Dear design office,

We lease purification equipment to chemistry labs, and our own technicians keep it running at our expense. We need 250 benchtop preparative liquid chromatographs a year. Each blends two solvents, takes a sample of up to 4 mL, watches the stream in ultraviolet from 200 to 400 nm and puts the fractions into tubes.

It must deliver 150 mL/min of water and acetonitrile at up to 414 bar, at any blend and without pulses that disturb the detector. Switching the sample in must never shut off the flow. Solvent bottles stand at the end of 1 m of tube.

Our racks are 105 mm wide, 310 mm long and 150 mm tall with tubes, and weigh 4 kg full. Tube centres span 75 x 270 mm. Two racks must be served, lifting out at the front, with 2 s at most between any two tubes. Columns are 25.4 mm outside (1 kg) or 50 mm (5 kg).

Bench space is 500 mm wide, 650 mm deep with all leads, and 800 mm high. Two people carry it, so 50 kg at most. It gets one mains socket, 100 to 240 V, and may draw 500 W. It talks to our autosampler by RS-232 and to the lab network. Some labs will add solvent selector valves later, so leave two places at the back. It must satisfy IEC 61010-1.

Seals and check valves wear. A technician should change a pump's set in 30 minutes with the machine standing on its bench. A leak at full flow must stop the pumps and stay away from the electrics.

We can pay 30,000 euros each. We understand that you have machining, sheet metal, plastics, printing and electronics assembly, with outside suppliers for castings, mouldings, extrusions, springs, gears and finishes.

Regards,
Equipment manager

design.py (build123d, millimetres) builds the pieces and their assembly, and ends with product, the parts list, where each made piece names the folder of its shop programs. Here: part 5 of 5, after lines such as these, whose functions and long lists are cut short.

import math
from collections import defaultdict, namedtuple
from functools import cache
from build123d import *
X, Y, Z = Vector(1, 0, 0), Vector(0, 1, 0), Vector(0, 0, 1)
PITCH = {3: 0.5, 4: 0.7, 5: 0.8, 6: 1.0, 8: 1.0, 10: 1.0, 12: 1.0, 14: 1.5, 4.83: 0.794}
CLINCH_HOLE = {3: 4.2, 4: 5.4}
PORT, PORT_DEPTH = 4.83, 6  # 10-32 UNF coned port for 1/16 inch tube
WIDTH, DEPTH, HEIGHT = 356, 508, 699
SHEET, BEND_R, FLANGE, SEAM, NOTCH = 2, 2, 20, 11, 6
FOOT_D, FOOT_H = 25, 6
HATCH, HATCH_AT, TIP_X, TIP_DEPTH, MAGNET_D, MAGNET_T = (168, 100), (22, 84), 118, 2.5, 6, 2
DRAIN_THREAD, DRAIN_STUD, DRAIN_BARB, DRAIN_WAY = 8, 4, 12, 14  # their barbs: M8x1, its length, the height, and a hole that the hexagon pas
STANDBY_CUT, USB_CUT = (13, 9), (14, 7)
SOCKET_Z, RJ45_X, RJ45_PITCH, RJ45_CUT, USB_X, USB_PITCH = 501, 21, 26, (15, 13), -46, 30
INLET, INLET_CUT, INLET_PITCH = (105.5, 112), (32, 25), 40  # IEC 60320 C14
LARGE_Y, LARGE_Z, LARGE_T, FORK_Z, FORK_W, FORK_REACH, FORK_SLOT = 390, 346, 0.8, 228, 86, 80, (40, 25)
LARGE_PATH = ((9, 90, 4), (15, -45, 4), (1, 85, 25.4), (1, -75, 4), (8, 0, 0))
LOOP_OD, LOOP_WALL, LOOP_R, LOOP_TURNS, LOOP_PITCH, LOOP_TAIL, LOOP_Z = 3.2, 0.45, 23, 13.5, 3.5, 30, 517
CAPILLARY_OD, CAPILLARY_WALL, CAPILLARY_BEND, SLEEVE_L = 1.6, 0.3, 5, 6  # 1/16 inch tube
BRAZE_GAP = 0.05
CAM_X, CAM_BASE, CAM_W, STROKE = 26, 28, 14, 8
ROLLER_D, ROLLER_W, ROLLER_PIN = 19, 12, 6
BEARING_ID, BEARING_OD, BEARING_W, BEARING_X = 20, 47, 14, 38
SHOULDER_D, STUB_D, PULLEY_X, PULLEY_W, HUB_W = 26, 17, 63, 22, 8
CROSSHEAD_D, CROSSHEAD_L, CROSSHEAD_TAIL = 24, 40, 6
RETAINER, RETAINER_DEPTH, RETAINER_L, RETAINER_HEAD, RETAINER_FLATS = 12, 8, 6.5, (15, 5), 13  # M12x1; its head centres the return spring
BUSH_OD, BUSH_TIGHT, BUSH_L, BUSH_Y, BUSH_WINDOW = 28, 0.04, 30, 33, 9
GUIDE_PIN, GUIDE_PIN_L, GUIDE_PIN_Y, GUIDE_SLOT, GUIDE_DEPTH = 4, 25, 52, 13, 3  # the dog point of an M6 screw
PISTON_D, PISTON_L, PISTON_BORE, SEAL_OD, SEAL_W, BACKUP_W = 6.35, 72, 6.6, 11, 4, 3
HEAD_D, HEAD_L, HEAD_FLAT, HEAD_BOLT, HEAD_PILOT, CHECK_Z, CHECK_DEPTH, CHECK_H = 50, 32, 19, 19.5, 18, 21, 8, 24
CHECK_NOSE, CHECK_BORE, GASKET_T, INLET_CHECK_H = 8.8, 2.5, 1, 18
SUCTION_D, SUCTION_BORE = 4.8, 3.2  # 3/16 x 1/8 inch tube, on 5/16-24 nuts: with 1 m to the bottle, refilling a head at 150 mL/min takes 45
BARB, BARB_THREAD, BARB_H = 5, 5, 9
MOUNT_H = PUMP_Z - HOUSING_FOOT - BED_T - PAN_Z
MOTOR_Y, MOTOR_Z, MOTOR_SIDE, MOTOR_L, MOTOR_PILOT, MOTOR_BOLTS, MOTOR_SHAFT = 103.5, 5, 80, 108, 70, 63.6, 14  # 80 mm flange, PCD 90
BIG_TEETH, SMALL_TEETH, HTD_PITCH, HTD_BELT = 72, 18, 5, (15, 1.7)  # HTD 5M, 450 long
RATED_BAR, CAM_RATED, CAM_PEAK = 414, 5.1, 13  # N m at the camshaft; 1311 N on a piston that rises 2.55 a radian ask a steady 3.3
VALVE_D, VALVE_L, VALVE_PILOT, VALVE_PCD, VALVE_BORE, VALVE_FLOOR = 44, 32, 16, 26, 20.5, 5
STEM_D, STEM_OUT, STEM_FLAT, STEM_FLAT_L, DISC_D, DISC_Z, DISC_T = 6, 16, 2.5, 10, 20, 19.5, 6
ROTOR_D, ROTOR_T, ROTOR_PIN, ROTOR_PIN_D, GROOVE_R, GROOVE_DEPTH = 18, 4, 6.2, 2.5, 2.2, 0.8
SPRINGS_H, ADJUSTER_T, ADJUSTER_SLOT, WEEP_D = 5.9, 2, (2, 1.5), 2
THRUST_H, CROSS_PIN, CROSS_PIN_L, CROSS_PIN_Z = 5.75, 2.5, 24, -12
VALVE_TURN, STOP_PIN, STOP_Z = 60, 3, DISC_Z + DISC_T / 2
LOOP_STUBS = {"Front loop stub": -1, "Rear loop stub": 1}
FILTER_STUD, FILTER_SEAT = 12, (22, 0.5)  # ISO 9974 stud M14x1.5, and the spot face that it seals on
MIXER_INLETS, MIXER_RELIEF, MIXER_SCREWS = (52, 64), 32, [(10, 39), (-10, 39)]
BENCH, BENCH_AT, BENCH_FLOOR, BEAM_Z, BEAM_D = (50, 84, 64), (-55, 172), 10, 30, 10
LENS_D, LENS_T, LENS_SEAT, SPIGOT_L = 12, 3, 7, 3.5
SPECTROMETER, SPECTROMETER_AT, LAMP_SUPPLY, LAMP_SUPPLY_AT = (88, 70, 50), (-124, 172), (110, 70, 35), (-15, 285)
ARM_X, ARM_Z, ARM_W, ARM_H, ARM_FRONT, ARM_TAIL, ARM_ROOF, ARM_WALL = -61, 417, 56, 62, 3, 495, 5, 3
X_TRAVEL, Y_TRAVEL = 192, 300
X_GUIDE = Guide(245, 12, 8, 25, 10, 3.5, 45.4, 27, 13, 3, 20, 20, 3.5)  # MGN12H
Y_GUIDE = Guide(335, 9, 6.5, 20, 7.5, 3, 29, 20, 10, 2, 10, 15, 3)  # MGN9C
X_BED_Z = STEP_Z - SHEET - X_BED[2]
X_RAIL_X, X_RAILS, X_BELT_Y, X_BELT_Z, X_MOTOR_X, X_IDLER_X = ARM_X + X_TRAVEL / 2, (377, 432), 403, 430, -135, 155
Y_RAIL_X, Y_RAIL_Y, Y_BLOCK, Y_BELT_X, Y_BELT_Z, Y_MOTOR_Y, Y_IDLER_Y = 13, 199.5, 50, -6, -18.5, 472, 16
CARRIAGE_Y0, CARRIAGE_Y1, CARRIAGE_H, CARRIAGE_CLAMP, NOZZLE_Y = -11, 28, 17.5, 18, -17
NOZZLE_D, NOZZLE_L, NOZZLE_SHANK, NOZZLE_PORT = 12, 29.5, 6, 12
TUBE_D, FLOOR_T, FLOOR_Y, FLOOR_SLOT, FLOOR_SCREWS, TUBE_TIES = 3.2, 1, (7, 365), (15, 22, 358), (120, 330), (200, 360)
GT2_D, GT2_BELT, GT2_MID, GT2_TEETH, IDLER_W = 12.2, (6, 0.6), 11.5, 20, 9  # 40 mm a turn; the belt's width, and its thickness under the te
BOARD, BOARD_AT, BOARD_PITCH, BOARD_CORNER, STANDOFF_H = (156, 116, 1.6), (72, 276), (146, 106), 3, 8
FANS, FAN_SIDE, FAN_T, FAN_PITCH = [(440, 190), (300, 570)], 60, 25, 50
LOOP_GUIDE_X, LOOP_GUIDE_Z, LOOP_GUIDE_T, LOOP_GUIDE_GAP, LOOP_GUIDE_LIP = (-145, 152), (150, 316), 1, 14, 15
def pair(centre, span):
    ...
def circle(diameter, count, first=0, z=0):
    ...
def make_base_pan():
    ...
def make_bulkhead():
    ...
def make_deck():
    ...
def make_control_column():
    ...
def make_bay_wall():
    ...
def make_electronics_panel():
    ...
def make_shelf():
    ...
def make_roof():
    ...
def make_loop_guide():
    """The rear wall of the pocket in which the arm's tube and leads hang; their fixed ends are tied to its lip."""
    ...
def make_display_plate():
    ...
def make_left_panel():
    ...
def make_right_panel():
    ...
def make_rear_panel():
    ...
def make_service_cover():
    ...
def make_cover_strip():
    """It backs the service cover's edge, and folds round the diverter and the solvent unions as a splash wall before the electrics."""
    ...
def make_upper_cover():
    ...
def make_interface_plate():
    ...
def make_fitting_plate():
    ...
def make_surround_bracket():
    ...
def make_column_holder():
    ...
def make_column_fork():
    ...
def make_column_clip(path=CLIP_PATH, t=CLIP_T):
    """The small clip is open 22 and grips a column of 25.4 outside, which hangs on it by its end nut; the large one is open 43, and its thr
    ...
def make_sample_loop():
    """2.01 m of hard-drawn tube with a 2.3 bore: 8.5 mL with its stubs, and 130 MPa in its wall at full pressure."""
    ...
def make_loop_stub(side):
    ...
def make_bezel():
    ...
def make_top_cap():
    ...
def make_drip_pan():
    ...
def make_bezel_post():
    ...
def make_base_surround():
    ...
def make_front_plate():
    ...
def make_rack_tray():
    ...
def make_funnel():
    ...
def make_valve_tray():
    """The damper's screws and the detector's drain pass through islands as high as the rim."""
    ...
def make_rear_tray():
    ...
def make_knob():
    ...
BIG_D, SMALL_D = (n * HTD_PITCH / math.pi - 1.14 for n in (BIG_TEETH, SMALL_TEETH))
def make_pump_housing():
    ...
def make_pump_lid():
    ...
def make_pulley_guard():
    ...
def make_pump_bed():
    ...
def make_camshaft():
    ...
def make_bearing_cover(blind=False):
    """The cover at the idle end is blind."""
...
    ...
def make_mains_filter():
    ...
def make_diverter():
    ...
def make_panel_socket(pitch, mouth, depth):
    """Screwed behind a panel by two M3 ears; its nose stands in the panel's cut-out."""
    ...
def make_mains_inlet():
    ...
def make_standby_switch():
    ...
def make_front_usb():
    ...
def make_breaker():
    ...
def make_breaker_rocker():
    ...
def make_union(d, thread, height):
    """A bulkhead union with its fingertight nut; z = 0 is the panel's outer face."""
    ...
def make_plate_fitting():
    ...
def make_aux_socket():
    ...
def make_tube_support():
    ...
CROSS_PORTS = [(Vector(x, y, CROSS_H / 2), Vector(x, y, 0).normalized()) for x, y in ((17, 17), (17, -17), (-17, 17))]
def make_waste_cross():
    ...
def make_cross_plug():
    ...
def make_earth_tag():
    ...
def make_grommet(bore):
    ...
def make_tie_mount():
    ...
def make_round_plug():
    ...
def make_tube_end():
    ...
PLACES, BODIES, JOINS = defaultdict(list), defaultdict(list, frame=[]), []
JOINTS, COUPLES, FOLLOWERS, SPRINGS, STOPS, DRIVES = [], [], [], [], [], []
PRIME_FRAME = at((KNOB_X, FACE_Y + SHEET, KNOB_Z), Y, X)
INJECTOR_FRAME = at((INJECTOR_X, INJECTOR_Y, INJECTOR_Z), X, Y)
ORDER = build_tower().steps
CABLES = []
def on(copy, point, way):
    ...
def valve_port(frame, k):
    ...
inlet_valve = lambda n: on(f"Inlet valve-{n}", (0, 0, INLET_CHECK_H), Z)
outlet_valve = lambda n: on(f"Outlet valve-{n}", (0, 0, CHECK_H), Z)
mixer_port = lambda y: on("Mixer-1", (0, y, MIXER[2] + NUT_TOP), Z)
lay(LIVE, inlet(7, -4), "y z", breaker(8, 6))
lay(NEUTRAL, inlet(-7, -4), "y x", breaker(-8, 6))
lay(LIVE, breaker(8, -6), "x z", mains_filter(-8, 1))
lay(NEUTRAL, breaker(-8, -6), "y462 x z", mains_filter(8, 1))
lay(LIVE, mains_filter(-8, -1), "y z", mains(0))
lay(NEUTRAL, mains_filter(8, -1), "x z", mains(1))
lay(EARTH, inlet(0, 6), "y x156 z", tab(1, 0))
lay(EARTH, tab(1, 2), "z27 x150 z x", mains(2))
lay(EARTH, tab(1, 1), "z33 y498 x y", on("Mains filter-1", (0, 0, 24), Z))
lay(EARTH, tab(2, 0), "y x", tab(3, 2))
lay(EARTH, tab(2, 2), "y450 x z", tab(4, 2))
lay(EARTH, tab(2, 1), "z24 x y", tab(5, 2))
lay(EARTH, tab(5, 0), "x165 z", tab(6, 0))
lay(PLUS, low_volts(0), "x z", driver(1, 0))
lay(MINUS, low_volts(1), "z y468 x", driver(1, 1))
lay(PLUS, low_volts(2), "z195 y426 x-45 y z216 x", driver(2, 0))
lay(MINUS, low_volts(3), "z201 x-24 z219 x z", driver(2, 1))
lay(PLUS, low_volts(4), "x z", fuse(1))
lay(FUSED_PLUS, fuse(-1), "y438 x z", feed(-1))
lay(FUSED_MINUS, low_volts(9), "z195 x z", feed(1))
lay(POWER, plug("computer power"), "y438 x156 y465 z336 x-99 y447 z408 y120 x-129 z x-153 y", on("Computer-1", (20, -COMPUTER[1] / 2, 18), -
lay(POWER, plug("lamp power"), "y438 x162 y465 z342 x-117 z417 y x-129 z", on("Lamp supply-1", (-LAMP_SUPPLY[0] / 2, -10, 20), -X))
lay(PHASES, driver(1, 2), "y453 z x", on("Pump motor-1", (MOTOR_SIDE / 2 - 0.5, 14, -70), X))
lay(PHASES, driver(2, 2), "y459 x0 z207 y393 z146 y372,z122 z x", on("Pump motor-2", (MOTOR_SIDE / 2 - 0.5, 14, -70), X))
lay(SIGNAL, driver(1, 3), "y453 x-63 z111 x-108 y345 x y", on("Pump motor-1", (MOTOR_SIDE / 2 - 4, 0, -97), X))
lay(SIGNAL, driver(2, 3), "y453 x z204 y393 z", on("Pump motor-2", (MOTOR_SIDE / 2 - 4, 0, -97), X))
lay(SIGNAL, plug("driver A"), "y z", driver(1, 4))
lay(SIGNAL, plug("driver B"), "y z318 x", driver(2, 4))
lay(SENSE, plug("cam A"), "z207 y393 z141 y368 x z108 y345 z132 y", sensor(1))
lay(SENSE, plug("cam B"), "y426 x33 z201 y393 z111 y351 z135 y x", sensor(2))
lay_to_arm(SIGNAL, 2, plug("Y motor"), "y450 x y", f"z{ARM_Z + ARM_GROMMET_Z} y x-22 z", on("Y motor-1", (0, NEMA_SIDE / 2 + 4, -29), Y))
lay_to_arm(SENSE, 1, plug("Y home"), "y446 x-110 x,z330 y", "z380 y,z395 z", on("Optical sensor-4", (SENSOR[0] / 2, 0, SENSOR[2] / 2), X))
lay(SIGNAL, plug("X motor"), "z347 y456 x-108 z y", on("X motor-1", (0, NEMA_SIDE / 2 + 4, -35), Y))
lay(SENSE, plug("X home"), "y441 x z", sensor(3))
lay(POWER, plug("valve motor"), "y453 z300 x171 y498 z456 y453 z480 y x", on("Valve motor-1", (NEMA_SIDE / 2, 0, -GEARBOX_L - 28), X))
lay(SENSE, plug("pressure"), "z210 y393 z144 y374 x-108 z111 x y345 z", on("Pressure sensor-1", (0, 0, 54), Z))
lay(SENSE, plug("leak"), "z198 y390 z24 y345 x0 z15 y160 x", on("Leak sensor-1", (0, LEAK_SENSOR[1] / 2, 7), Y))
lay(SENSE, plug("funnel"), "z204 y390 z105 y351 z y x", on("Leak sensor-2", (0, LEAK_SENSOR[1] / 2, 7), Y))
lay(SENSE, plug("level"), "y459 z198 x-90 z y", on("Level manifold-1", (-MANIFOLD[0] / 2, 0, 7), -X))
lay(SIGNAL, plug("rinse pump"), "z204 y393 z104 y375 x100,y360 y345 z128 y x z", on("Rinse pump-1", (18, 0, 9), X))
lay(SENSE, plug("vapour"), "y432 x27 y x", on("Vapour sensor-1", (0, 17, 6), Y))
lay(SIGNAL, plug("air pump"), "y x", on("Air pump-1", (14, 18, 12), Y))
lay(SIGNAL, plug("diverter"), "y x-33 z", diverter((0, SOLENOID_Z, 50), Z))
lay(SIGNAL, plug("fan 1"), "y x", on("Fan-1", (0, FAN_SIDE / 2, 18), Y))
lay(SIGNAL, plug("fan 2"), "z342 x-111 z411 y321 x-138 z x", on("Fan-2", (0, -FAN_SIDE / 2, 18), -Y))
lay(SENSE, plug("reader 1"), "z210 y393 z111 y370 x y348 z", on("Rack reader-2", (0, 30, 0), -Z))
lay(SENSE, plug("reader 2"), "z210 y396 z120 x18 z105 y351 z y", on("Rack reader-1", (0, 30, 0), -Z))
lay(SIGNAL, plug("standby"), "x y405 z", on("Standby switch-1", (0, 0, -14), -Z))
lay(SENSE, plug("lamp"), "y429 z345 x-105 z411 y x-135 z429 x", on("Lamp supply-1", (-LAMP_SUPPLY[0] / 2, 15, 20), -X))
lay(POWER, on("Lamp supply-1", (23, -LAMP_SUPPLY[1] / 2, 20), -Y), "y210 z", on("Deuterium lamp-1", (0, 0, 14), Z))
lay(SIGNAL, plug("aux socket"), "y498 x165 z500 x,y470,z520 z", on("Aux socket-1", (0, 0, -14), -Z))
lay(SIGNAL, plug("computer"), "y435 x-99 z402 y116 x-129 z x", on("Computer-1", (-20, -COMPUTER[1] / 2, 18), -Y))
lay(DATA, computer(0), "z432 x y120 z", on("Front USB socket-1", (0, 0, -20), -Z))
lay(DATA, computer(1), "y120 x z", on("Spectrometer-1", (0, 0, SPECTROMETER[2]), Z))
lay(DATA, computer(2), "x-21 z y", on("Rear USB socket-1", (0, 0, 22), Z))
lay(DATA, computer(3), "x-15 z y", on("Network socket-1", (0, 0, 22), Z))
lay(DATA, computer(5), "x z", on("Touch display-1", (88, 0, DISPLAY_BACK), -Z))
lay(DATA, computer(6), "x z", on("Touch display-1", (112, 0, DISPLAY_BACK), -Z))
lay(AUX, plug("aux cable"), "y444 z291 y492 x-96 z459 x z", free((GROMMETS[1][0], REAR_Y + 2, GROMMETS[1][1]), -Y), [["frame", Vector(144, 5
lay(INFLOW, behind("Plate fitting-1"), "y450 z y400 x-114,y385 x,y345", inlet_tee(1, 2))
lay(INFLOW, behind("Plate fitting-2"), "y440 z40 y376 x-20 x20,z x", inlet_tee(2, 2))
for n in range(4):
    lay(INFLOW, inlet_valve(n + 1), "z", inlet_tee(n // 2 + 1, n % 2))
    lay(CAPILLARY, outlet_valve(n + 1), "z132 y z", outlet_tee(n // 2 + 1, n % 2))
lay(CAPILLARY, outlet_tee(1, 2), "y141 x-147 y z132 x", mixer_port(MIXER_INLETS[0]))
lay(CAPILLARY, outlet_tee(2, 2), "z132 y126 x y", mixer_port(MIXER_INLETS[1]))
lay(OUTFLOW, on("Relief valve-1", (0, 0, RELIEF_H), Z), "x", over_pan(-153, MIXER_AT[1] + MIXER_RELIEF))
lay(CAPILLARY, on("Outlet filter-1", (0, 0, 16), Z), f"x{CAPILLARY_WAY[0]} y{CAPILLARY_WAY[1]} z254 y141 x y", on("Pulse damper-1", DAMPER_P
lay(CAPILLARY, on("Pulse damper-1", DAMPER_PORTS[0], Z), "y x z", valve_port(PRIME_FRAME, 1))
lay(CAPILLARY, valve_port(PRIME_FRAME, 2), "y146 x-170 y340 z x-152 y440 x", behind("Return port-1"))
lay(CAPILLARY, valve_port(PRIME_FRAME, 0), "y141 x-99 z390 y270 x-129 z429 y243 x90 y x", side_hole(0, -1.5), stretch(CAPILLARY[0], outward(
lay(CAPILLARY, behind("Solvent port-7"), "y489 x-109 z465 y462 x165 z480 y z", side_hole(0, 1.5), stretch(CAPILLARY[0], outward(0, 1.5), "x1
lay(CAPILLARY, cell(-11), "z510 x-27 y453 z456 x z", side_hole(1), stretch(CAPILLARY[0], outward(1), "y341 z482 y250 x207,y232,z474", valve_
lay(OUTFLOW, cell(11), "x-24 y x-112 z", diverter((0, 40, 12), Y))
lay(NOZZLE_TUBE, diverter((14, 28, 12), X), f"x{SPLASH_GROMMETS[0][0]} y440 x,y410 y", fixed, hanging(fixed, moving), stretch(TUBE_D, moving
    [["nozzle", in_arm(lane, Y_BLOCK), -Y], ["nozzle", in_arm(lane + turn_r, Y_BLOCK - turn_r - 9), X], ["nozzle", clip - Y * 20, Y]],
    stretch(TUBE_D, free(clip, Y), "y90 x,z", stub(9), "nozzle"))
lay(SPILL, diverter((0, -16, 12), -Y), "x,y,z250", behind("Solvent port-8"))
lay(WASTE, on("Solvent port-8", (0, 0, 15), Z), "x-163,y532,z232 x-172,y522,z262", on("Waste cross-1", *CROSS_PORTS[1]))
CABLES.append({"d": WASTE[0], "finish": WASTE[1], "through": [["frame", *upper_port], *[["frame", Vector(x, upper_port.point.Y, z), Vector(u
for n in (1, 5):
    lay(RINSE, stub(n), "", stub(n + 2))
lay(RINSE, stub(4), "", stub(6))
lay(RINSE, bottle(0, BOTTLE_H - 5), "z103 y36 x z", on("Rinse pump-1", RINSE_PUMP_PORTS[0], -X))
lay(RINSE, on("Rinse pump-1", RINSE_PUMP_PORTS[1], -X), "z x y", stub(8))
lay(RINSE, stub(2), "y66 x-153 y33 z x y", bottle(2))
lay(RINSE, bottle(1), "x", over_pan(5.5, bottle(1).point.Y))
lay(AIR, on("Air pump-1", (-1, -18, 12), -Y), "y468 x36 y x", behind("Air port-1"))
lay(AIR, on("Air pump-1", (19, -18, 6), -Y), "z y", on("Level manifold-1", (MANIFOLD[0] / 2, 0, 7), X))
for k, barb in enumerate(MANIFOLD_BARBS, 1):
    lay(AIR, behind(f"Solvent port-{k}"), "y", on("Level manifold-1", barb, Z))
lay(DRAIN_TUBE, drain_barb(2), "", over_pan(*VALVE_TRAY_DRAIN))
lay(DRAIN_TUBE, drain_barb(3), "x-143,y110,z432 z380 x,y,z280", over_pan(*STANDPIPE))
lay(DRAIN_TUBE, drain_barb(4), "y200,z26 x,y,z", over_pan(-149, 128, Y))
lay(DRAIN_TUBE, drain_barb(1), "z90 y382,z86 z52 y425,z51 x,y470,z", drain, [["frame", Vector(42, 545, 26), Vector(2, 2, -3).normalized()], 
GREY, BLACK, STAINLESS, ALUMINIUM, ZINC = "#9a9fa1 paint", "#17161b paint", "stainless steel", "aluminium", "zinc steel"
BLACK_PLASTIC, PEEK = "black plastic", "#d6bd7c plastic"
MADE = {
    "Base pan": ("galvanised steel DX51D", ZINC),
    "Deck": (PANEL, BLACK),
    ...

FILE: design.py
STANDARD = {
    **{f"Pan screw M{s}": f"ISO7045 M{s}" for s in ("3x6", "3x22", "4x6", "4x8", "4x10", "4x16", "5x8")},
    **{f"Socket screw M{s}": f"ISO4762 M{s}" for s in ("3x8", "3x10", "3x12", "3x20", "4x10", "4x12", "4x20", "4x22", "5x12", "6x80")},
    **{f"Set screw M{s}": f"ISO4026 M{s}" for s in ("3x5", "3x6", "4x5")},
    "Flat screw M3x8": "ISO10642 M3x8", "Tapping screw": "TAPPING 2.9x9.5", "Lock nut M4": "ISO10511 M4", "Lock nut M5": "ISO7040 M5",
    "Thin nut M6": "ISO4035 M6", "Thin nut M10": "ISO4035 M10x1", "Clinch nut M3": "CLINCH M3", "Clinch nut M4": "CLINCH M4",
    "Standoff": f"STANDOFF M3x{STANDOFF_H}", "Guide standoff": f"STANDOFF M3x{LOOP_GUIDE_GAP}", "Earth stud": "STUD M4x12", "Funnel stud": "STUD M4x25", "Foot": f"FOOT {FOOT_D}x{FOOT_H}",
    "Rotor pin": "ISO2338 2.5x8", "Stator dowel": "ISO2338 2.5x8", "Magnet": f"MAGNET {MAGNET_D}x{MAGNET_T}",
}


def female(d, spots, way, depth):
    return [{"male": False, "d": d, "pitch": PITCH[d], "from": Vector(s), "to": Vector(s) + way * depth} for s in spots]


def male(d, z0, z1):
    return [{"male": True, "d": d, "pitch": PITCH[d], "from": [0, 0, z0], "to": [0, 0, z1]}]


def bought(name, material, finish, grams, threads=()):
    return {"bought": name, "material": material, "finish": finish, "grams": grams, **({"threads": threads} if threads else {})}

def flow(inlet, outlet, **valves):
    return {"of": "water and acetonitrile", "bar": RATED_BAR, "in": inlet.point - inlet.way, "out": outlet.point - outlet.way, "bore": 0.7, **valves}


MORE = {
    "Crosshead": {"threads": female(RETAINER, [(0, 0, CROSSHEAD_L)], -Z, RETAINER_DEPTH)},
    "Piston retainer": {"threads": male(RETAINER, -RELIEF_W, -RETAINER_L)},
    "Valve body": {"threads": female(RETAINER, [(0, 0, VALVE_FLOOR)], -Z, VALVE_FLOOR + SHEET)},
    "Spring adjuster": {"threads": male(RETAINER, -RELIEF_W, -ADJUSTER_L)},
    **dict.fromkeys(LOOP_STUBS, {"flexible": True}),
}
PUMP_MOTOR = "brushless motor 80 mm, 24 V 200 W, 1.27 N m at 1500 rpm, with Hall sensors and encoder"
X_MOTOR, Y_MOTOR = "stepper motor NEMA 17 x 40, 24 V 1.5 A, 0.4 N m", "stepper motor NEMA 17 x 34, 24 V 1.2 A, 0.28 N m"
VALVE_MOTOR = "stepper motor NEMA 17 with planetary gearbox 14:1 and home sensor, 24 V 1.2 A"
IDLER, BREAKER_NAME = "GT2 idler pulley with ball bearings", "two-pole rocker circuit breaker 250 V 8 A, snap-in"
CAM_BEARING = "ball bearing 6204-2RS, 20 x 47 x 14, with a contact seal on each side"
PORT_THREAD = male(PORT, 3, -5)
BOUGHT = {
    "Cap screw": {"bought": "ISO7045 M3x8", "finish": "blackened steel"},
    "Panel stud": {"bought": STANDARD["Earth stud"], "finish": GREY},  # its flush head lies under the powder coat
    "Loop sleeve": bought("stainless tube sleeve 2.2 x 1.7 x 6", "stainless steel", STAINLESS, 0.1),
    "Earth tag": bought("earth tag M4 with three 6.3 tabs", "copper", "tin", 1.8),
    "Rubber mount": bought("rubber vibration mount 20 x 25, M5 stud and socket", "steel", "black rubber", 21, male(5, MOUNT_H, MOUNT_H + 12) + female(5, [(0, 0, 0)], Z, 7.5)),  # rubber between steel ends
    "Pump motor": bought(PUMP_MOTOR, "steel", "black paint", 1600, female(5, PUMP_MOTOR_HOLES, -Z, 10)),
    "Pump rotor": bought(PUMP_MOTOR, "steel", "steel", 600),
    "Bearing outer ring": bought(CAM_BEARING, "steel", "steel", 70),
    "Bearing inner ring": bought(CAM_BEARING, "steel", "steel", 38),
    "Cam pulley": bought("timing pulley HTD 5M, 72 teeth, bore 17 with keyway", "aluminium", ALUMINIUM, 280, female(4, [(15, 0, PULLEY_W + HUB_W / 2)], -X, 6.5)),
    "Motor pulley": bought("timing pulley HTD 5M, 18 teeth, bore 14 with keyway", "aluminium", ALUMINIUM, 28, female(4, [(12, 0, -HUB_W / 2)], -X, 5)),
    "Key": bought("parallel key DIN 6885 A 5x5x18", "steel", "steel", 3),
    "Pump belt": bought("timing belt HTD 450-5M-15", "rubber", "black rubber", 28),
    "Roller pin": bought("hardened dowel pin ISO 8734 6 x 22", "steel", "steel", 4.8),
    "Stop pin": bought("hardened dowel pin ISO 8734 3 x 14", "steel", "steel", 0.8),
    "Cross pin": bought("spring pin ISO 8752 2.5 x 24", "spring steel", "blackened steel", 0.6),
    "Guide pin": bought("socket head screw M6x25, 12.9, with dog point 4 x 3", "steel", "blackened steel", 7, male(6, 0, GUIDE_DEPTH + 0.5 - GUIDE_PIN_L)),
    "Track roller": bought("full-complement needle track roller NATV6, 6 x 19 x 12, dynamic rating 5.4 kN", "steel", "steel", 21),  # 1.4 kN on half of each turn: 9000 h at full flow and pressure
    "Piston": bought("zirconia piston 6.35 mm in a flanged stainless ferrule", "ceramic", "white", 18),
    "Piston seal": bought("spring-energised PTFE lip seal 6.35 x 11 x 4, 414 bar", "PTFE", BLACK_PLASTIC, 0.5),
    "Rinse seal": bought("spring-energised PTFE lip seal 6.35 x 11 x 3", "PTFE", "white plastic", 0.4),
    "Backup ring": bought("PEEK backup ring 6.45 x 11 x 3", "PEEK", PEEK, 0.3),
    "Spring seat": bought("plain washer DIN 9021 M7", "stainless steel", STAINLESS, 5),
    "Hose barb": bought("stainless hose barb M5 for 1/8 x 1/16 inch tube, thread coated with sealant", "stainless steel", STAINLESS, 1.6, male(BARB, 0, -BARB_THREAD)),
    "Drain barb": bought("hose barb M8x1 for 1/4 x 3/16 inch tube, thread coated with sealant", "PP", "white plastic", 0.6, male(DRAIN_THREAD, 0, -DRAIN_STUD)),
    "Foam strip": bought("self-adhesive closed-cell EPDM foam strip 5 x 4.5", "foam", "black rubber", 0.3),
    "Head O-ring": {"bought": "ORING 18x1.5", "material": "EPDM rubber"},
    "Inlet valve": bought("inlet check valve, ruby ball on sapphire seat, M10x1 and 5/16-24", "stainless steel", STAINLESS, 20, male(10, 2, 1.5 - CHECK_DEPTH)),
    "Outlet valve": bought("outlet check valve, ruby ball on sapphire seat, M10x1", "stainless steel", STAINLESS, 20, male(10, 2, 1.5 - CHECK_DEPTH)),
    "Valve gasket": bought("PEEK gasket 2.5 x 8.9 x 1", "PEEK", PEEK, 0.1),
    "Inlet tee": bought("PEEK three-port manifold 5/16-24, bore 3.2, with M4 insert", "PEEK", PEEK, 14, female(4, [(0, 0, TEE_H)], -Z, TEE_H)),
    "Outlet tee": bought("stainless tee for 1/16 inch tube, 690 bar", "stainless steel", STAINLESS, 42),
    "Valve rotor": bought("three-groove rotor seal for six-port valves, keyed by its pin holes, bearing-grade PEEK, lapped", "PEEK", PEEK, 1.3),
    "Disc springs": bought("stainless disc springs 20 x 10.2 x 1, five in series: 7.75 free, 1.3 kN at 5.9", "stainless steel", STAINLESS, 9),
    "Thrust bearing": bought("stainless needle thrust bearing AXK 0619 with washers AS and LS", "stainless steel", STAINLESS, 8),
    "Compression nut": bought("compression nut and ferrule 10-32 for 1/16 inch tube", "stainless steel", STAINLESS, 2, PORT_THREAD),
    "Port plug": bought("blanking plug 10-32", "stainless steel", STAINLESS, 2, PORT_THREAD),
    "Injection port": bought("Luer injection port 10-32", "stainless steel", STAINLESS, 6, PORT_THREAD),
    "Relief valve": bought("pressure relief fitting 10-32, opens at 480 bar", "stainless steel", STAINLESS, 16, PORT_THREAD),
    "Pulse damper": bought("diaphragm pulse damper for 1/16 inch tube, 690 bar", "stainless steel", STAINLESS, 400, female(4, DAMPER_HOLES, Z, 7)),
    "Leak sensor": bought("capacitive liquid sensor 5 V, open collector, self-adhesive", "PA6", BLACK_PLASTIC, 4),
    "Rinse pump": bought("peristaltic pump 24 V 2 W", "PA6", BLACK_PLASTIC, 70, female(4, SMALL_HOLES, Z, 9)),
    "Rinse bottle": bought("bottle 75 mL with three-port cap", "HDPE", "white plastic", 16),
    "Level manifold": bought("six-way air manifold with restrictors and I2C pressure sensors, 5 V", "PA6", BLACK_PLASTIC, 45, female(4, MANIFOLD_HOLES, Z, 7)),
    "Tube clip": bought("standoff clip for 1/8 inch tube with M3 stud", "PA6", BLACK_PLASTIC, 0.5, male(3, 0, -5)),
    "Mixing element": bought("static mixer element 10 x 54", "stainless steel", STAINLESS, 4),
    "Outlet filter": bought("frit filter cartridge 20 um, M14x1.5, with captive PEEK face seal", "stainless steel", STAINLESS, 30, male(14, 0, -FILTER_STUD)),
    "Pressure sensor": bought("pressure transducer 600 bar, 5 V, M10x1 with a flat sealing nose", "stainless steel", STAINLESS, 70, male(10, 2, 1.5 - CHECK_DEPTH)),
    "Coupling": bought("bellows coupling 6 x 19 x 24, 2 N m", "stainless steel", STAINLESS, 26, female(4, [(9.5, 0, z) for z in COUPLING_SCREWS], -X, 6.5)),
    "Valve motor": bought(VALVE_MOTOR, "steel", "black paint", 400, female(3, circle(VALVE_PCD, 4, 45), -Z, 7)),
    "Valve motor shaft": bought(VALVE_MOTOR, "steel", "steel", 6),
    "X motor": bought(X_MOTOR, "steel", "black paint", 215, female(3, NEMA_HOLES, -Z, 5)),
    "X motor rotor": bought(X_MOTOR, "steel", "steel", 65),
    "Y motor": bought(Y_MOTOR, "steel", "black paint", 170, female(3, NEMA_HOLES, -Z, 5)),
    "Y motor rotor": bought(Y_MOTOR, "steel", "steel", 50),
    "Belt pulley": bought("timing pulley GT2, 20 teeth, bore 5", "aluminium", ALUMINIUM, 6, female(3, [(8, 0, 3.5)], -X, 5.5)),
    "Idler hub": bought(IDLER, "steel", "steel", 2),
    "Idler wheel": bought(IDLER, "aluminium", ALUMINIUM, 3),
    "X spacer": bought("spacer 4.2 x 8 x 5.5", "aluminium", ALUMINIUM, 0.5),
    "Y spacer": bought("spacer 4.2 x 8 x 9", "aluminium", ALUMINIUM, 0.9),
    "X belt": bought("timing belt GT2 620 x 6", "rubber", "black rubber", 6),
    "Y belt": bought("timing belt GT2 952 x 6", "rubber", "black rubber", 9),
    "X rail": bought("linear guide MGN12H, 245 long", "steel", "steel", 160),
    "X block": bought("linear guide MGN12H, 245 long", "steel", "steel", 54, female(3, block_holes(X_GUIDE), -Z, X_GUIDE.thread)),
    "Y rail": bought("linear guide MGN9C, 335 long", "steel", "steel", 127),
    "Y block": bought("linear guide MGN9C, 335 long", "steel", "steel", 16, female(3, block_holes(Y_GUIDE), -Z, Y_GUIDE.thread)),
    "Bumper": bought("rubber bumper 6 x 6 with M3 stud", "rubber", "black rubber", 1, male(3, 0, -5)),  # its stud is steel
    "Optical sensor": bought("reflective optical sensor 5 V 20 mA", "PC", BLACK_PLASTIC, 3),
    "Deuterium lamp": bought("deuterium lamp 30 W on its flange", "glass", ALUMINIUM, 70),
    "Flow cell": bought("preparative flow cell, fused silica, 0.3 mm path", "stainless steel", STAINLESS, 260),
    "Lens": bought("fused silica lens 12 mm", "glass", "clear", 0.7),
    "Beam tube": bought("PTFE spacer 9 x 12 x 19.5", "PTFE", "white plastic", 2),
    "Spectrometer": bought("diode array spectrometer 200 to 400 nm, USB 5 V 2 W", "aluminium", "black paint", 600, female(4, UNIT_HOLES, Z, 7)),
    "Lamp supply": bought("deuterium lamp supply 24 V 48 W", "aluminium", ALUMINIUM, 350, female(4, UNIT_HOLES, Z, 7)),
    "Touch display": bought("15 inch capacitive touch display 24 V 15 W, VESA 75", "glass", "#0b0b10 plastic", 2300, female(4, DISPLAY_HOLES, Z, 7)),
    "Computer": bought("fanless embedded computer 24 V 15 W with RS-232", "aluminium", "black paint", 550, female(4, COMPUTER_HOLES, Z, 7)),
    "Power supply": bought("enclosed power supply 100 to 240 V, 24 V 21 A, with fuse and fan", "aluminium", ALUMINIUM, 1300, female(4, SUPPLY_HOLES, Z, 7)),
    "Fuse holder": bought("fuse holder with 7.5 A blade fuse, 32 V, screw terminals to 4 mm2, M3 inserts", "PA6", BLACK_PLASTIC, 14, female(3, FUSE_HOLES, Z, 6)),
    "Pump driver": bought("brushless motor driver 24 V, 12 A rated, 30 A peak", "aluminium", "black paint", 180, female(4, DRIVER_HOLES, Z, 7)),
    "Fan": bought("fan 60 x 25, 24 V 2 W", "PBT", BLACK_PLASTIC, 60, female(4, FAN_HOLES, Z, FAN_T)),
    "Rack reader": bought("RFID reader module 13.56 MHz on ferrite, 5 V, self-adhesive", "FR4", "green", 25),
    "Air pump": bought("diaphragm air pump with a pressure switch for the waste level, 24 V 2 W", "PA6", BLACK_PLASTIC, 60, female(4, SMALL_HOLES, Z, 9)),
    "Vapour sensor": bought("solvent vapour sensor 5 V", "PA6", BLACK_PLASTIC, 10, female(4, SMALL_HOLES, Z, 9)),
    "Diverter valve": bought("three-way PTFE solenoid valve 24 V 4 W", "PEEK", PEEK, 120, female(3, CROSS_HOLES, Z, 7) + female(4, DIVERTER_HOLE, Z, 9)),
    "Mains inlet": bought("mains inlet IEC 60320 C14 with M3 inserts, 250 V 10 A", "PA6", BLACK_PLASTIC, 12, female(3, pair((0, 0, 0), X * INLET_PITCH), Z, 5)),
    "Mains filter": bought("mains filter 250 V 10 A", "steel", "steel", 70, female(4, FILTER_HOLES, Z, 7)),
    "Breaker": bought(BREAKER_NAME, "PA6", BLACK_PLASTIC, 30),
    "Breaker rocker": bought(BREAKER_NAME, "PA6", "white plastic", 3),
    "Standby switch": bought("rocker switch 13 x 9, snap-in, 24 V 1 A", "PA6", "#8c1a14 plastic", 3),
    "Front USB socket": bought("USB A panel socket, snap-in", "PA6", "steel", 5),
    "Rear USB socket": bought("USB A panel socket with M3 inserts in its ears", "PA6", BLACK_PLASTIC, 8, female(3, pair((0, 0, 0), X * USB_PITCH), Z, 5)),
    "Network socket": bought("RJ45 panel socket with M3 inserts in its ears", "PA6", BLACK_PLASTIC, 10, female(3, pair((0, 0, 0), X * RJ45_PITCH), Z, 5)),
    "Aux socket": bought("round panel socket, 5 poles, M10x1", "brass", "nickel", 12, male(10, 0, -14)),
    "Aux plug": bought("round DIN plug, 5 poles", "PVC", BLACK_PLASTIC, 15),
    "Solvent port": bought("bulkhead union 1/4-28 with nut, M10x1", "PPS", BLACK_PLASTIC, 3, male(10, 0, -9)),
    "Air port": bought("bulkhead union for 1/8 inch air tube, M6", "PP", "white plastic", 1, male(6, 0, -9)),
    "Return port": bought("stainless bulkhead union, M6", "stainless steel", STAINLESS, 5, male(6, 0, -9)),
    "Plate fitting": bought("PEEK bulkhead fitting 5/16-24, bore 3.2, M10x1", "PEEK", PEEK, 4, male(10, 0, -9)),
    "Tube support": bought("tube support, M6", "PA6", BLACK_PLASTIC, 2, male(6, 0, -8)),
    "Waste cross": bought("PEEK waste manifold 1/4-28 with nuts", "PEEK", PEEK, 14, female(6, [CROSS_PORTS[2][0] - CROSS_PORTS[2][1] * 8], -CROSS_PORTS[2][1], 6)),
    "Cross plug": bought("fingertight plug", "PP", "white plastic", 1, male(6, 3, -6)),
    "Tube end": bought("tube end fitting with sleeve", "PEEK", BLACK_PLASTIC, 6),
    "Grommet": bought("rubber grommet 8 x 11 x 2", "rubber", "black rubber", 0.5),
    "Tube grommet": bought("EPDM rubber grommet 4.8 x 11 x 2", "rubber", "black rubber", 0.7),
    "Small grommet": bought("EPDM rubber grommet 3.2 x 11 x 2", "rubber", "black rubber", 0.8),
    "Cord grip": bought("rubber strain-relief bushing for 5 mm cable, 11 x 2", "rubber", "black rubber", 0.7),
    "Tie mount": bought("self-adhesive cable tie mount 13 x 13", "PA6", "grey plastic", 0.6),
}

if __name__ == "__main__":
    assembly = Compound(children=[
        *[p * make_base_pan() for p in PLACES["Base pan"]],  # Base pan
        *[p * make_bulkhead() for p in PLACES["Bulkhead"]],  # Bulkhead
        *[p * make_deck() for p in PLACES["Deck"]],  # Deck
        *[p * make_control_column() for p in PLACES["Control column"]],  # Control column
        *[p * make_bay_wall() for p in PLACES["Bay wall"]],  # Bay wall
        *[p * make_electronics_panel() for p in PLACES["Electronics panel"]],  # Electronics panel
        *[p * make_shelf() for p in PLACES["Shelf"]],  # Shelf
        *[p * make_roof() for p in PLACES["Roof"]],  # Roof
        *[p * make_loop_guide() for p in PLACES["Loop guide"]],  # Loop guide
        *[p * make_display_plate() for p in PLACES["Display plate"]],  # Display plate
        *[p * make_left_panel() for p in PLACES["Left panel"]],  # Left panel
        *[p * make_right_panel() for p in PLACES["Right panel"]],  # Right panel
        *[p * make_rear_panel() for p in PLACES["Rear panel"]],  # Rear panel
        *[p * make_service_cover() for p in PLACES["Service cover"]],  # Service cover
        *[p * make_cover_strip() for p in PLACES["Cover strip"]],  # Cover strip
        *[p * make_upper_cover() for p in PLACES["Upper cover"]],  # Upper cover
        *[p * make_interface_plate() for p in PLACES["Interface plate"]],  # Interface plate
        *[p * make_fitting_plate() for p in PLACES["Fitting plate"]],  # Fitting plate
        *[p * make_surround_bracket() for p in PLACES["Surround bracket"]],  # Surround bracket
        *[p * make_column_holder() for p in PLACES["Column holder"]],  # Column holder
        *[p * make_column_clip() for p in PLACES["Column clip"]],  # Column clip
        *[p * make_column_fork() for p in PLACES["Column fork"]],  # Column fork
        *[p * make_column_clip(LARGE_PATH, LARGE_T) for p in PLACES["Large column clip"]],  # Large column clip
        *[p * make_sample_loop() for p in PLACES["Sample loop"]],  # Sample loop
        *[p * make_loop_stub(-1) for p in PLACES["Front loop stub"]],  # Front loop stub
        *[p * make_loop_stub(1) for p in PLACES["Rear loop stub"]],  # Rear loop stub
        *[p * make_bezel() for p in PLACES["Bezel"]],  # Bezel
        *[p * make_bezel_post() for p in PLACES["Bezel post"]],  # Bezel post
        *[p * make_top_cap() for p in PLACES["Top cap"]],  # Top cap
        *[p * make_drip_pan() for p in PLACES["Drip pan"]],  # Drip pan
        *[p * make_base_surround() for p in PLACES["Base surround"]],  # Base surround
        *[p * make_front_plate() for p in PLACES["Front plate"]],  # Front plate
        *[p * make_rack_tray() for p in PLACES["Rack tray"]],  # Rack tray
        *[p * make_funnel() for p in PLACES["Funnel"]],  # Funnel
        *[p * make_valve_tray() for p in PLACES["Valve tray"]],  # Valve tray
        *[p * make_rear_tray() for p in PLACES["Rear tray"]],  # Rear tray
        *[p * make_knob() for p in PLACES["Knob"]],  # Knob
        *[p * make_pump_housing() for p in PLACES["Pump housing"]],  # Pump housing
        *[p * make_pump_lid() for p in PLACES["Pump lid"]],  # Pump lid
        *[p * make_pulley_guard() for p in PLACES["Pulley guard"]],  # Pulley guard
        *[p * make_pump_bed() for p in PLACES["Pump bed"]],  # Pump bed
        *[p * make_camshaft() for p in PLACES["Camshaft"]],  # Camshaft
        *[p * make_bearing_cover() for p in PLACES["Bearing cover"]],  # Bearing cover
        *[p * make_bearing_cover(True) for p in PLACES["Blind cover"]],  # Blind cover
        *[p * make_bush() for p in PLACES["Bush"]],  # Bush
        *[p * make_crosshead() for p in PLACES["Crosshead"]],  # Crosshead
        *[p * make_piston_retainer() for p in PLACES["Piston retainer"]],  # Piston retainer
        *[p * make_return_spring() for p in PLACES["Return spring"]],  # Return spring
        *[p * make_rinse_body() for p in PLACES["Rinse body"]],  # Rinse body
        *[p * make_pump_head() for p in PLACES["Pump head"]],  # Pump head
        *[p * make_valve_body() for p in PLACES["Valve body"]],  # Valve body
        *[p * make_spring_adjuster() for p in PLACES["Spring adjuster"]],  # Spring adjuster
        *[p * make_valve_stem() for p in PLACES["Valve stem"]],  # Valve stem
        *[p * make_valve_rotor() for p in PLACES["Valve rotor"]],  # Valve rotor
        *[p * make_valve_stator() for p in PLACES["Valve stator"]],  # Valve stator
        *[p * make_valve_stand() for p in PLACES["Valve stand"]],  # Valve stand
        *[p * make_mixer() for p in PLACES["Mixer"]],  # Mixer
        *[p * make_detector_bench() for p in PLACES["Detector bench"]],  # Detector bench
        *[p * make_lamp_house() for p in PLACES["Lamp house"]],  # Lamp house
        *[p * make_x_bed() for p in PLACES["X bed"]],  # X bed
        *[p * make_arm_hanger() for p in PLACES["Arm hanger"]],  # Arm hanger
        *[p * make_belt_clamp() for p in PLACES["Belt clamp"]],  # Belt clamp
        *[p * make_arm() for p in PLACES["Arm"]],  # Arm
        *[p * make_arm_cap() for p in PLACES["Arm cap"]],  # Arm cap
        *[p * make_arm_floor() for p in PLACES["Arm floor"]],  # Arm floor
        *[p * make_nozzle_carriage() for p in PLACES["Nozzle carriage"]],  # Nozzle carriage
        *[p * make_nozzle() for p in PLACES["Nozzle"]],  # Nozzle
        *[p * make_controller_board() for p in PLACES["Controller board"]],  # Controller board
        *[p * make_foot() for p in PLACES["Foot"]],  # Foot
        *[p * make_key() for p in PLACES["Key"]],  # Key
        *[p * make_rubber_mount() for p in PLACES["Rubber mount"]],  # Rubber mount
        *[p * make_pump_motor() for p in PLACES["Pump motor"]],  # Pump motor
        *[p * make_pump_rotor() for p in PLACES["Pump rotor"]],  # Pump rotor
        *[p * make_cam_pulley() for p in PLACES["Cam pulley"]],  # Cam pulley
        *[p * make_motor_pulley() for p in PLACES["Motor pulley"]],  # Motor pulley
        *[p * make_piston() for p in PLACES["Piston"]],  # Piston
        *[p * make_outlet_filter() for p in PLACES["Outlet filter"]],  # Outlet filter
        *[p * make_mixing_element() for p in PLACES["Mixing element"]],  # Mixing element
        *[p * make_pressure_sensor() for p in PLACES["Pressure sensor"]],  # Pressure sensor
        *[p * make_relief_valve() for p in PLACES["Relief valve"]],  # Relief valve
        *[p * make_pulse_damper() for p in PLACES["Pulse damper"]],  # Pulse damper
        *[p * make_leak_sensor() for p in PLACES["Leak sensor"]],  # Leak sensor
        *[p * make_rinse_pump() for p in PLACES["Rinse pump"]],  # Rinse pump
        *[p * make_rinse_bottle() for p in PLACES["Rinse bottle"]],  # Rinse bottle
        *[p * make_level_manifold() for p in PLACES["Level manifold"]],  # Level manifold
        *[p * make_tube_clip() for p in PLACES["Tube clip"]],  # Tube clip
        *[p * make_coupling() for p in PLACES["Coupling"]],  # Coupling
        *[p * make_bumper() for p in PLACES["Bumper"]],  # Bumper
        *[p * make_power_supply() for p in PLACES["Power supply"]],  # Power supply
        *[p * make_fuse_holder() for p in PLACES["Fuse holder"]],  # Fuse holder
        *[p * make_pump_driver() for p in PLACES["Pump driver"]],  # Pump driver
        *[p * make_computer() for p in PLACES["Computer"]],  # Computer
        *[p * make_flow_cell() for p in PLACES["Flow cell"]],  # Flow cell
        *[p * make_fan() for p in PLACES["Fan"]],  # Fan
        *[p * make_air_pump() for p in PLACES["Air pump"]],  # Air pump
        *[p * make_vapour_sensor() for p in PLACES["Vapour sensor"]],  # Vapour sensor
        *[p * make_mains_filter() for p in PLACES["Mains filter"]],  # Mains filter
        *[p * make_mains_inlet() for p in PLACES["Mains inlet"]],  # Mains inlet
        *[p * make_standby_switch() for p in PLACES["Standby switch"]],  # Standby switch
        *[p * make_breaker() for p in PLACES["Breaker"]],  # Breaker
        *[p * make_breaker_rocker() for p in PLACES["Breaker rocker"]],  # Breaker rocker
        *[p * make_plate_fitting() for p in PLACES["Plate fitting"]],  # Plate fitting
        *[p * make_aux_socket() for p in PLACES["Aux socket"]],  # Aux socket
        *[p * make_tube_support() for p in PLACES["Tube support"]],  # Tube support
        *[p * make_waste_cross() for p in PLACES["Waste cross"]],  # Waste cross
        *[p * make_cross_plug() for p in PLACES["Cross plug"]],  # Cross plug
        *[p * make_grommet(8.2) for p in PLACES["Grommet"]],  # Grommet
        *[p * make_grommet(4.8) for p in PLACES["Cord grip"]],  # Cord grip
        *[p * make_grommet(SUCTION_D) for p in PLACES["Tube grommet"]],  # Tube grommet
        *[p * make_grommet(TUBE_D) for p in PLACES["Small grommet"]],  # Small grommet
        *[p * make_tie_mount() for p in PLACES["Tie mount"]],  # Tie mount
        *[p * make_tube_end() for p in PLACES["Tube end"]],  # Tube end
        *[p * make_compression_nut() for p in PLACES["Compression nut"]],  # Compression nut
        *[p * make_ring(BEARING_OD, 29.2, BEARING_W) for p in PLACES["Bearing outer ring"]],  # Bearing outer ring
        *[p * make_ring(28.6, BEARING_ID, BEARING_W) for p in PLACES["Bearing inner ring"]],  # Bearing inner ring
        *[p * make_belt(BIG_D, SMALL_D, math.hypot(MOTOR_Y, MOTOR_Z), *HTD_BELT) for p in PLACES["Pump belt"]],  # Pump belt
        *[p * make_ring(ROLLER_D, ROLLER_PIN, ROLLER_W) for p in PLACES["Track roller"]],  # Track roller
        *[p * make_pin(ROLLER_PIN, 22) for p in PLACES["Roller pin"]],  # Roller pin
        *[p * make_guide_pin() for p in PLACES["Guide pin"]],  # Guide pin
        *[p * make_ring(SEAL_OD + 0.09, PISTON_D, SEAL_W) for p in PLACES["Piston seal"]],  # Piston seal
        *[p * make_ring(SEAL_OD + 0.09, PISTON_D, BACKUP_W) for p in PLACES["Rinse seal"]],  # Rinse seal
        *[p * make_ring(SEAL_OD - 0.05, PISTON_D + 0.1, BACKUP_W) for p in PLACES["Backup ring"]],  # Backup ring
        *[p * make_ring(22, 7.4, 2) for p in PLACES["Spring seat"]],  # Spring seat
        *[p * make_barb() for p in PLACES["Hose barb"]],  # Hose barb
        *[p * make_drain_barb() for p in PLACES["Drain barb"]],  # Drain barb
        *[p * make_foam_strip() for p in PLACES["Foam strip"]],  # Foam strip
        *[p * make_o_ring() for p in PLACES["Head O-ring"]],  # Head O-ring
        *[p * make_check_valve(INLET_CHECK_H, 10) for p in PLACES["Inlet valve"]],  # Inlet valve
        *[p * make_check_valve(CHECK_H, 8) for p in PLACES["Outlet valve"]],  # Outlet valve
        *[p * make_ring(CHECK_NOSE + 0.1, CHECK_BORE, GASKET_T) for p in PLACES["Valve gasket"]],  # Valve gasket
        *[p * make_inlet_tee() for p in PLACES["Inlet tee"]],  # Inlet tee
        *[p * make_outlet_tee() for p in PLACES["Outlet tee"]],  # Outlet tee
        *[p * make_ring(DISC_D, 10.2, SPRINGS_H) for p in PLACES["Disc springs"]],  # Disc springs
        *[p * make_ring(19, STEM_D, THRUST_H) for p in PLACES["Thrust bearing"]],  # Thrust bearing
        *[p * make_pin(STOP_PIN, 14) for p in PLACES["Stop pin"]],  # Stop pin
        *[p * make_pin(ROTOR_PIN_D, 8) for p in PLACES["Rotor pin"]],  # Rotor pin
        *[p * make_pin(ROTOR_PIN_D, 8) for p in PLACES["Stator dowel"]],  # Stator dowel
        *[p * make_compression_nut(0) for p in PLACES["Port plug"]],  # Port plug
        *[p * make_compression_nut(1.2, True) for p in PLACES["Injection port"]],  # Injection port
        *[p * make_gear_motor() for p in PLACES["Valve motor"]],  # Valve motor
        *[p * make_gear_shaft() for p in PLACES["Valve motor shaft"]],  # Valve motor shaft
        *[p * make_stepper(40) for p in PLACES["X motor"]],  # X motor
        *[p * make_stepper_rotor(40) for p in PLACES["X motor rotor"]],  # X motor rotor
        *[p * make_stepper(34) for p in PLACES["Y motor"]],  # Y motor
        *[p * make_stepper_rotor(34) for p in PLACES["Y motor rotor"]],  # Y motor rotor
        *[p * make_gt2_pulley() for p in PLACES["Belt pulley"]],  # Belt pulley
        *[p * make_ring(8, 4.2, IDLER_W) for p in PLACES["Idler hub"]],  # Idler hub
        *[p * make_idler() for p in PLACES["Idler wheel"]],  # Idler wheel
        *[p * make_ring(8, 4.2, X_BED_Z - X_BELT_Z - IDLER_W / 2) for p in PLACES["X spacer"]],  # X spacer
        *[p * make_ring(8, 4.2, -ARM_ROOF - Y_BELT_Z - IDLER_W / 2) for p in PLACES["Y spacer"]],  # Y spacer
        *[p * make_belt(GT2_D, GT2_D, X_IDLER_X - X_MOTOR_X, *GT2_BELT) for p in PLACES["X belt"]],  # X belt
        *[p * make_belt(GT2_D, GT2_D, Y_MOTOR_Y - Y_IDLER_Y, *GT2_BELT) for p in PLACES["Y belt"]],  # Y belt
        *[p * make_rail(X_GUIDE) for p in PLACES["X rail"]],  # X rail
        *[p * make_guide_block(X_GUIDE) for p in PLACES["X block"]],  # X block
        *[p * make_rail(Y_GUIDE) for p in PLACES["Y rail"]],  # Y rail
        *[p * make_guide_block(Y_GUIDE) for p in PLACES["Y block"]],  # Y block
        *[p * make_sensor() for p in PLACES["Optical sensor"]],  # Optical sensor
        *[p * make_lamp() for p in PLACES["Deuterium lamp"]],  # Deuterium lamp
        *[p * make_lens() for p in PLACES["Lens"]],  # Lens
        *[p * make_ring(LENS_D - 0.05, BEAM_D - 1, BEAM_TUBE_L) for p in PLACES["Beam tube"]],  # Beam tube
        *[p * make_shelf_unit(SPECTROMETER, 6) for p in PLACES["Spectrometer"]],  # Spectrometer
        *[p * make_shelf_unit(LAMP_SUPPLY) for p in PLACES["Lamp supply"]],  # Lamp supply
        *[p * make_display() for p in PLACES["Touch display"]],  # Touch display
        *[p * make_reader() for p in PLACES["Rack reader"]],  # Rack reader
        *[p * make_diverter() for p in PLACES["Diverter valve"]],  # Diverter valve
        *[p * make_front_usb() for p in PLACES["Front USB socket"]],  # Front USB socket
        *[p * make_panel_socket(USB_PITCH, USB_CUT, 22) for p in PLACES["Rear USB socket"]],  # Rear USB socket
        *[p * make_panel_socket(RJ45_PITCH, RJ45_CUT, 22) for p in PLACES["Network socket"]],  # Network socket
        *[p * make_round_plug() for p in PLACES["Aux plug"]],  # Aux plug

        *[p * make_union(13, 10, 15) for p in PLACES["Solvent port"]],  # Solvent port
        *[p * make_union(9, 6, 9) for p in PLACES["Air port"]],  # Air port
        *[p * make_union(9, 6, 14) for p in PLACES["Return port"]],  # Return port
        *[p * make_pin(4, 12) for p in PLACES["Earth stud"]],  # Earth stud
        *[p * make_pin(4, 12) for p in PLACES["Panel stud"]],  # Panel stud
        *[p * make_pin(4, 25) for p in PLACES["Funnel stud"]],  # Funnel stud
        *[p * make_ring(LOOP_OD - 2 * LOOP_WALL - 2 * BRAZE_GAP, CAPILLARY_OD + 2 * BRAZE_GAP, SLEEVE_L) for p in PLACES["Loop sleeve"]],  # Loop sleeve
        *[p * make_earth_tag() for p in PLACES["Earth tag"]],  # Earth tag
        *[p * make_magnet() for p in PLACES["Magnet"]],  # Magnet
        *[p * make_ring(CLINCH_HOLE[3], 3, STANDOFF_H) for p in PLACES["Standoff"]],  # Standoff
        *[p * make_ring(CLINCH_HOLE[3], 3, LOOP_GUIDE_GAP) for p in PLACES["Guide standoff"]],  # Guide standoff
        *[p * make_clinch_nut(3) for p in PLACES["Clinch nut M3"]],  # Clinch nut M3
        *[p * make_clinch_nut(4) for p in PLACES["Clinch nut M4"]],  # Clinch nut M4
        *[p * make_lock_nut(4) for p in PLACES["Lock nut M4"]],  # Lock nut M4
        *[p * make_lock_nut(5) for p in PLACES["Lock nut M5"]],  # Lock nut M5
        *[p * make_nut(6, 10, 3) for p in PLACES["Thin nut M6"]],  # Thin nut M6
        *[p * make_nut(10, 16, 5) for p in PLACES["Thin nut M10"]],  # Thin nut M10
        *[p * make_flat_screw() for p in PLACES["Flat screw M3x8"]],  # Flat screw M3x8
        *[p * make_pan_screw(2.9, 9.5) for p in PLACES["Tapping screw"]],  # Tapping screw
        *[p * make_pan_screw(3, 8) for p in PLACES["Cap screw"]],  # Cap screw
        *[p * make_pan_screw(3, 6) for p in PLACES["Pan screw M3x6"]],  # Pan screw M3x6
        *[p * make_pan_screw(3, 22) for p in PLACES["Pan screw M3x22"]],  # Pan screw M3x22
        *[p * make_pan_screw(4, 6) for p in PLACES["Pan screw M4x6"]],  # Pan screw M4x6
        *[p * make_pan_screw(4, 8) for p in PLACES["Pan screw M4x8"]],  # Pan screw M4x8
        *[p * make_pan_screw(4, 10) for p in PLACES["Pan screw M4x10"]],  # Pan screw M4x10
        *[p * make_pan_screw(4, 16) for p in PLACES["Pan screw M4x16"]],  # Pan screw M4x16
        *[p * make_pan_screw(5, 8) for p in PLACES["Pan screw M5x8"]],  # Pan screw M5x8
        *[p * make_socket_screw(3, 8) for p in PLACES["Socket screw M3x8"]],  # Socket screw M3x8
        *[p * make_socket_screw(3, 10) for p in PLACES["Socket screw M3x10"]],  # Socket screw M3x10
        *[p * make_socket_screw(3, 12) for p in PLACES["Socket screw M3x12"]],  # Socket screw M3x12
        *[p * make_socket_screw(3, 20) for p in PLACES["Socket screw M3x20"]],  # Socket screw M3x20
        *[p * make_socket_screw(4, 10) for p in PLACES["Socket screw M4x10"]],  # Socket screw M4x10
        *[p * make_socket_screw(4, 12) for p in PLACES["Socket screw M4x12"]],  # Socket screw M4x12
        *[p * make_socket_screw(4, 20) for p in PLACES["Socket screw M4x20"]],  # Socket screw M4x20
        *[p * make_socket_screw(4, 22) for p in PLACES["Socket screw M4x22"]],  # Socket screw M4x22
        *[p * make_socket_screw(5, 12) for p in PLACES["Socket screw M5x12"]],  # Socket screw M5x12
        *[p * make_socket_screw(6, 80) for p in PLACES["Socket screw M6x80"]],  # Socket screw M6x80
        *[p * make_set_screw(3, 5) for p in PLACES["Set screw M3x5"]],  # Set screw M3x5
        *[p * make_set_screw(3, 6) for p in PLACES["Set screw M3x6"]],  # Set screw M3x6
        *[p * make_pin(CROSS_PIN + 0.04, CROSS_PIN_L) for p in PLACES["Cross pin"]],  # Cross pin
        *[p * make_set_screw(4, 5) for p in PLACES["Set screw M4x5"]],  # Set screw M4x5
    ])

    product = {
        "name": "Preparative liquid chromatograph with fraction collector",
        "yearly": 250,
        "pieces": {
            **{name: {"folder": name.lower().replace(" ", "_"), "material": material, "finish": finish, **MORE.get(name, {})} for name, (material, finish) in MADE.items()},
            **{name: {"bought": size} for name, size in STANDARD.items()},
            **BOUGHT,
        },
        "bodies": BODIES,
        "joins": JOINS,  # feet, tie mounts, rack readers, leak sensors and foam strip are self-adhesive, and the lip seals are pushed in by hand
        "joints": JOINTS,
        "stops": STOPS,
        "couples": COUPLES,
        "followers": FOLLOWERS,
        "springs": SPRINGS,
        "drives": DRIVES,
        "tools": [{"on": "Nozzle-1", "at": [ARM_X, Y_BLOCK + NOZZLE_Y, ARM_Z + CARRIAGE_TOP - CARRIAGE_H - NOZZLE_L], "payload_kg": 0.3}],  # estimated: the full tube and its drag
        # Rails
        #   Mains, 100 to 240 V, 8 A: inlet, two-pole breaker, filter, power supply. The earth has its own stud in the base pan;
        #     leads from a second one bond the rear, left and right panels and the service cover, each on a bare stud.
        #   24 V, 21 A, from the power supply: two pump drivers (2.5 mm2; the pumps share one flow, and take 9 A together at 150 mL/min and 414 bar) and the fuse holder (2.5 mm2).
        #     Behind its 7.5 A fuse, 1.25 mm2 (AWG 16) runs to the controller's 10 A plug "24 V", and back; the controller takes 5 A.
        #     Its three fuses feed the lamp supply (3 A; takes 2) on "lamp power", the computer with display (2 A; takes 1.3) on "computer power", and the board itself (4 A; 1.7 with all its loads).
        #   5 V, 1 A, from the board's converter: microcontroller, sensors and rack readers; the aux leads have a 0.2 A fuse. The spectrometer takes 0.4 A from the computer's USB.
        # Loads, each with its driver or input and its cable
        #   Pump motors A and B: pump drivers 1 and 2 (12 A, 30 A peak) by a phase cable; their Hall sensors and encoders by a signal cable each;
        #     speed, enable and fault by plugs "driver A" and "driver B"; cam sensors on "cam A" and "cam B".
        #   X, Y and valve steppers: three DRV8825 (1.5 A, 2.2 A peak) on plugs "X motor", "Y motor" and "valve motor", which also carries that motor's home sensor;
        #     home sensors on "X home" and "Y home". The Y leads hang in loops between the arm and the loop guide. No axis has a brake.
        #   Diverter valve, air pump and rinse pump: low-side switches on "diverter", "air pump" and "rinse pump". Fans: 24 V on "fan 1" and "fan 2".
        #   Pressure, vapour and leak sensors: inputs "pressure", "vapour", "leak" and "funnel"; each drops the pumps' enable without the microcontroller, the first at 435 bar.
        #   Rack readers and level manifold: I2C on "reader 1", "reader 2" and "level".
        #   Lamp: its own supply, enabled by a low-side switch on "lamp". Display, spectrometer, USB and network sockets: the computer, linked by RS-232 on "computer".
        #   Autosampler: RS-232 on "aux cable". Standby switch: plug "standby"; open, it disables all five drives.
        # Plugs: JST VH for the supply leads, XH for 24 V loads, PH for 5 V and signals; a lead fits only sockets of its own pin-out.
        "cables": CABLES,
        "order": ORDER,
        "tolerances": {"Bush": {"features": [{"at": [0, -(BUSH_OD + BUSH_TIGHT) / 2, BUSH_L / 3], "size": "js7"}]}},  # its press fit alone keeps the bush from following the crosshead outward
        "carries": [{"on": ["Rack tray-1"], "newtons": 80}],
        "show": [
            {"move": {"prime": VALVE_TURN, "pump A": 180, "pump B": 90}, "seconds": 0.7},
            {"move": {"prime": 0, "injector": VALVE_TURN, "pump A": 360, "pump B": 180}, "seconds": 0.7},
            {"move": {"nozzle": Y_TRAVEL, "pump A": 720, "pump B": 360}, "seconds": 1.5},
            {"move": {"arm": X_TRAVEL / 2, "pump A": 840, "pump B": 540}, "seconds": 0.7},
            {"move": {"nozzle": 0, "pump A": 1020, "pump B": 900}, "seconds": 1.5},
            {"move": {"arm": X_TRAVEL, "pump A": 1080, "pump B": 1080}, "seconds": 0.7},
            {"move": {"arm": 0, "injector": 0}, "seconds": 1.2},
        ],
        "spec": {
            "size": [None, None, HEIGHT], "grams": 42300, "volts": 230, "watts": 500,  # loop, holders and fittings stand out of the tower's width and depth
            "mates": [["Display plate-1", "VESA 75"], ["X bed-1", "NEMA 17"], ["Arm-1", "NEMA 17"]],
            "loads": [{"in": copy, "bar": RATED_BAR} for copy in ("Pump head-1", "Mixer-1", "Valve stator-1", "Sample loop-1")],
            "work": [{"drive": "pump A", "by": "motor", "out": "piston A1", "travel": STROKE, "newtons": round(RATED_BAR / 10 * math.pi * PISTON_D**2 / 4), "rated": 1000 * CAM_RATED}],
            "flows": [
                flow(inlet_valve(1), outlet_valve(1)),
                flow(mixer_port(MIXER_INLETS[0]), on("Outlet filter-1", (0, 0, 16), Z)),
                flow(valve_port(PRIME_FRAME, 1), valve_port(PRIME_FRAME, 0), open={"prime": 0}, shut={"prime": VALVE_TURN}),
                flow(valve_port(INJECTOR_FRAME, 0), valve_port(INJECTOR_FRAME, 1), open={"injector": 0}),
            ],
        },
    }
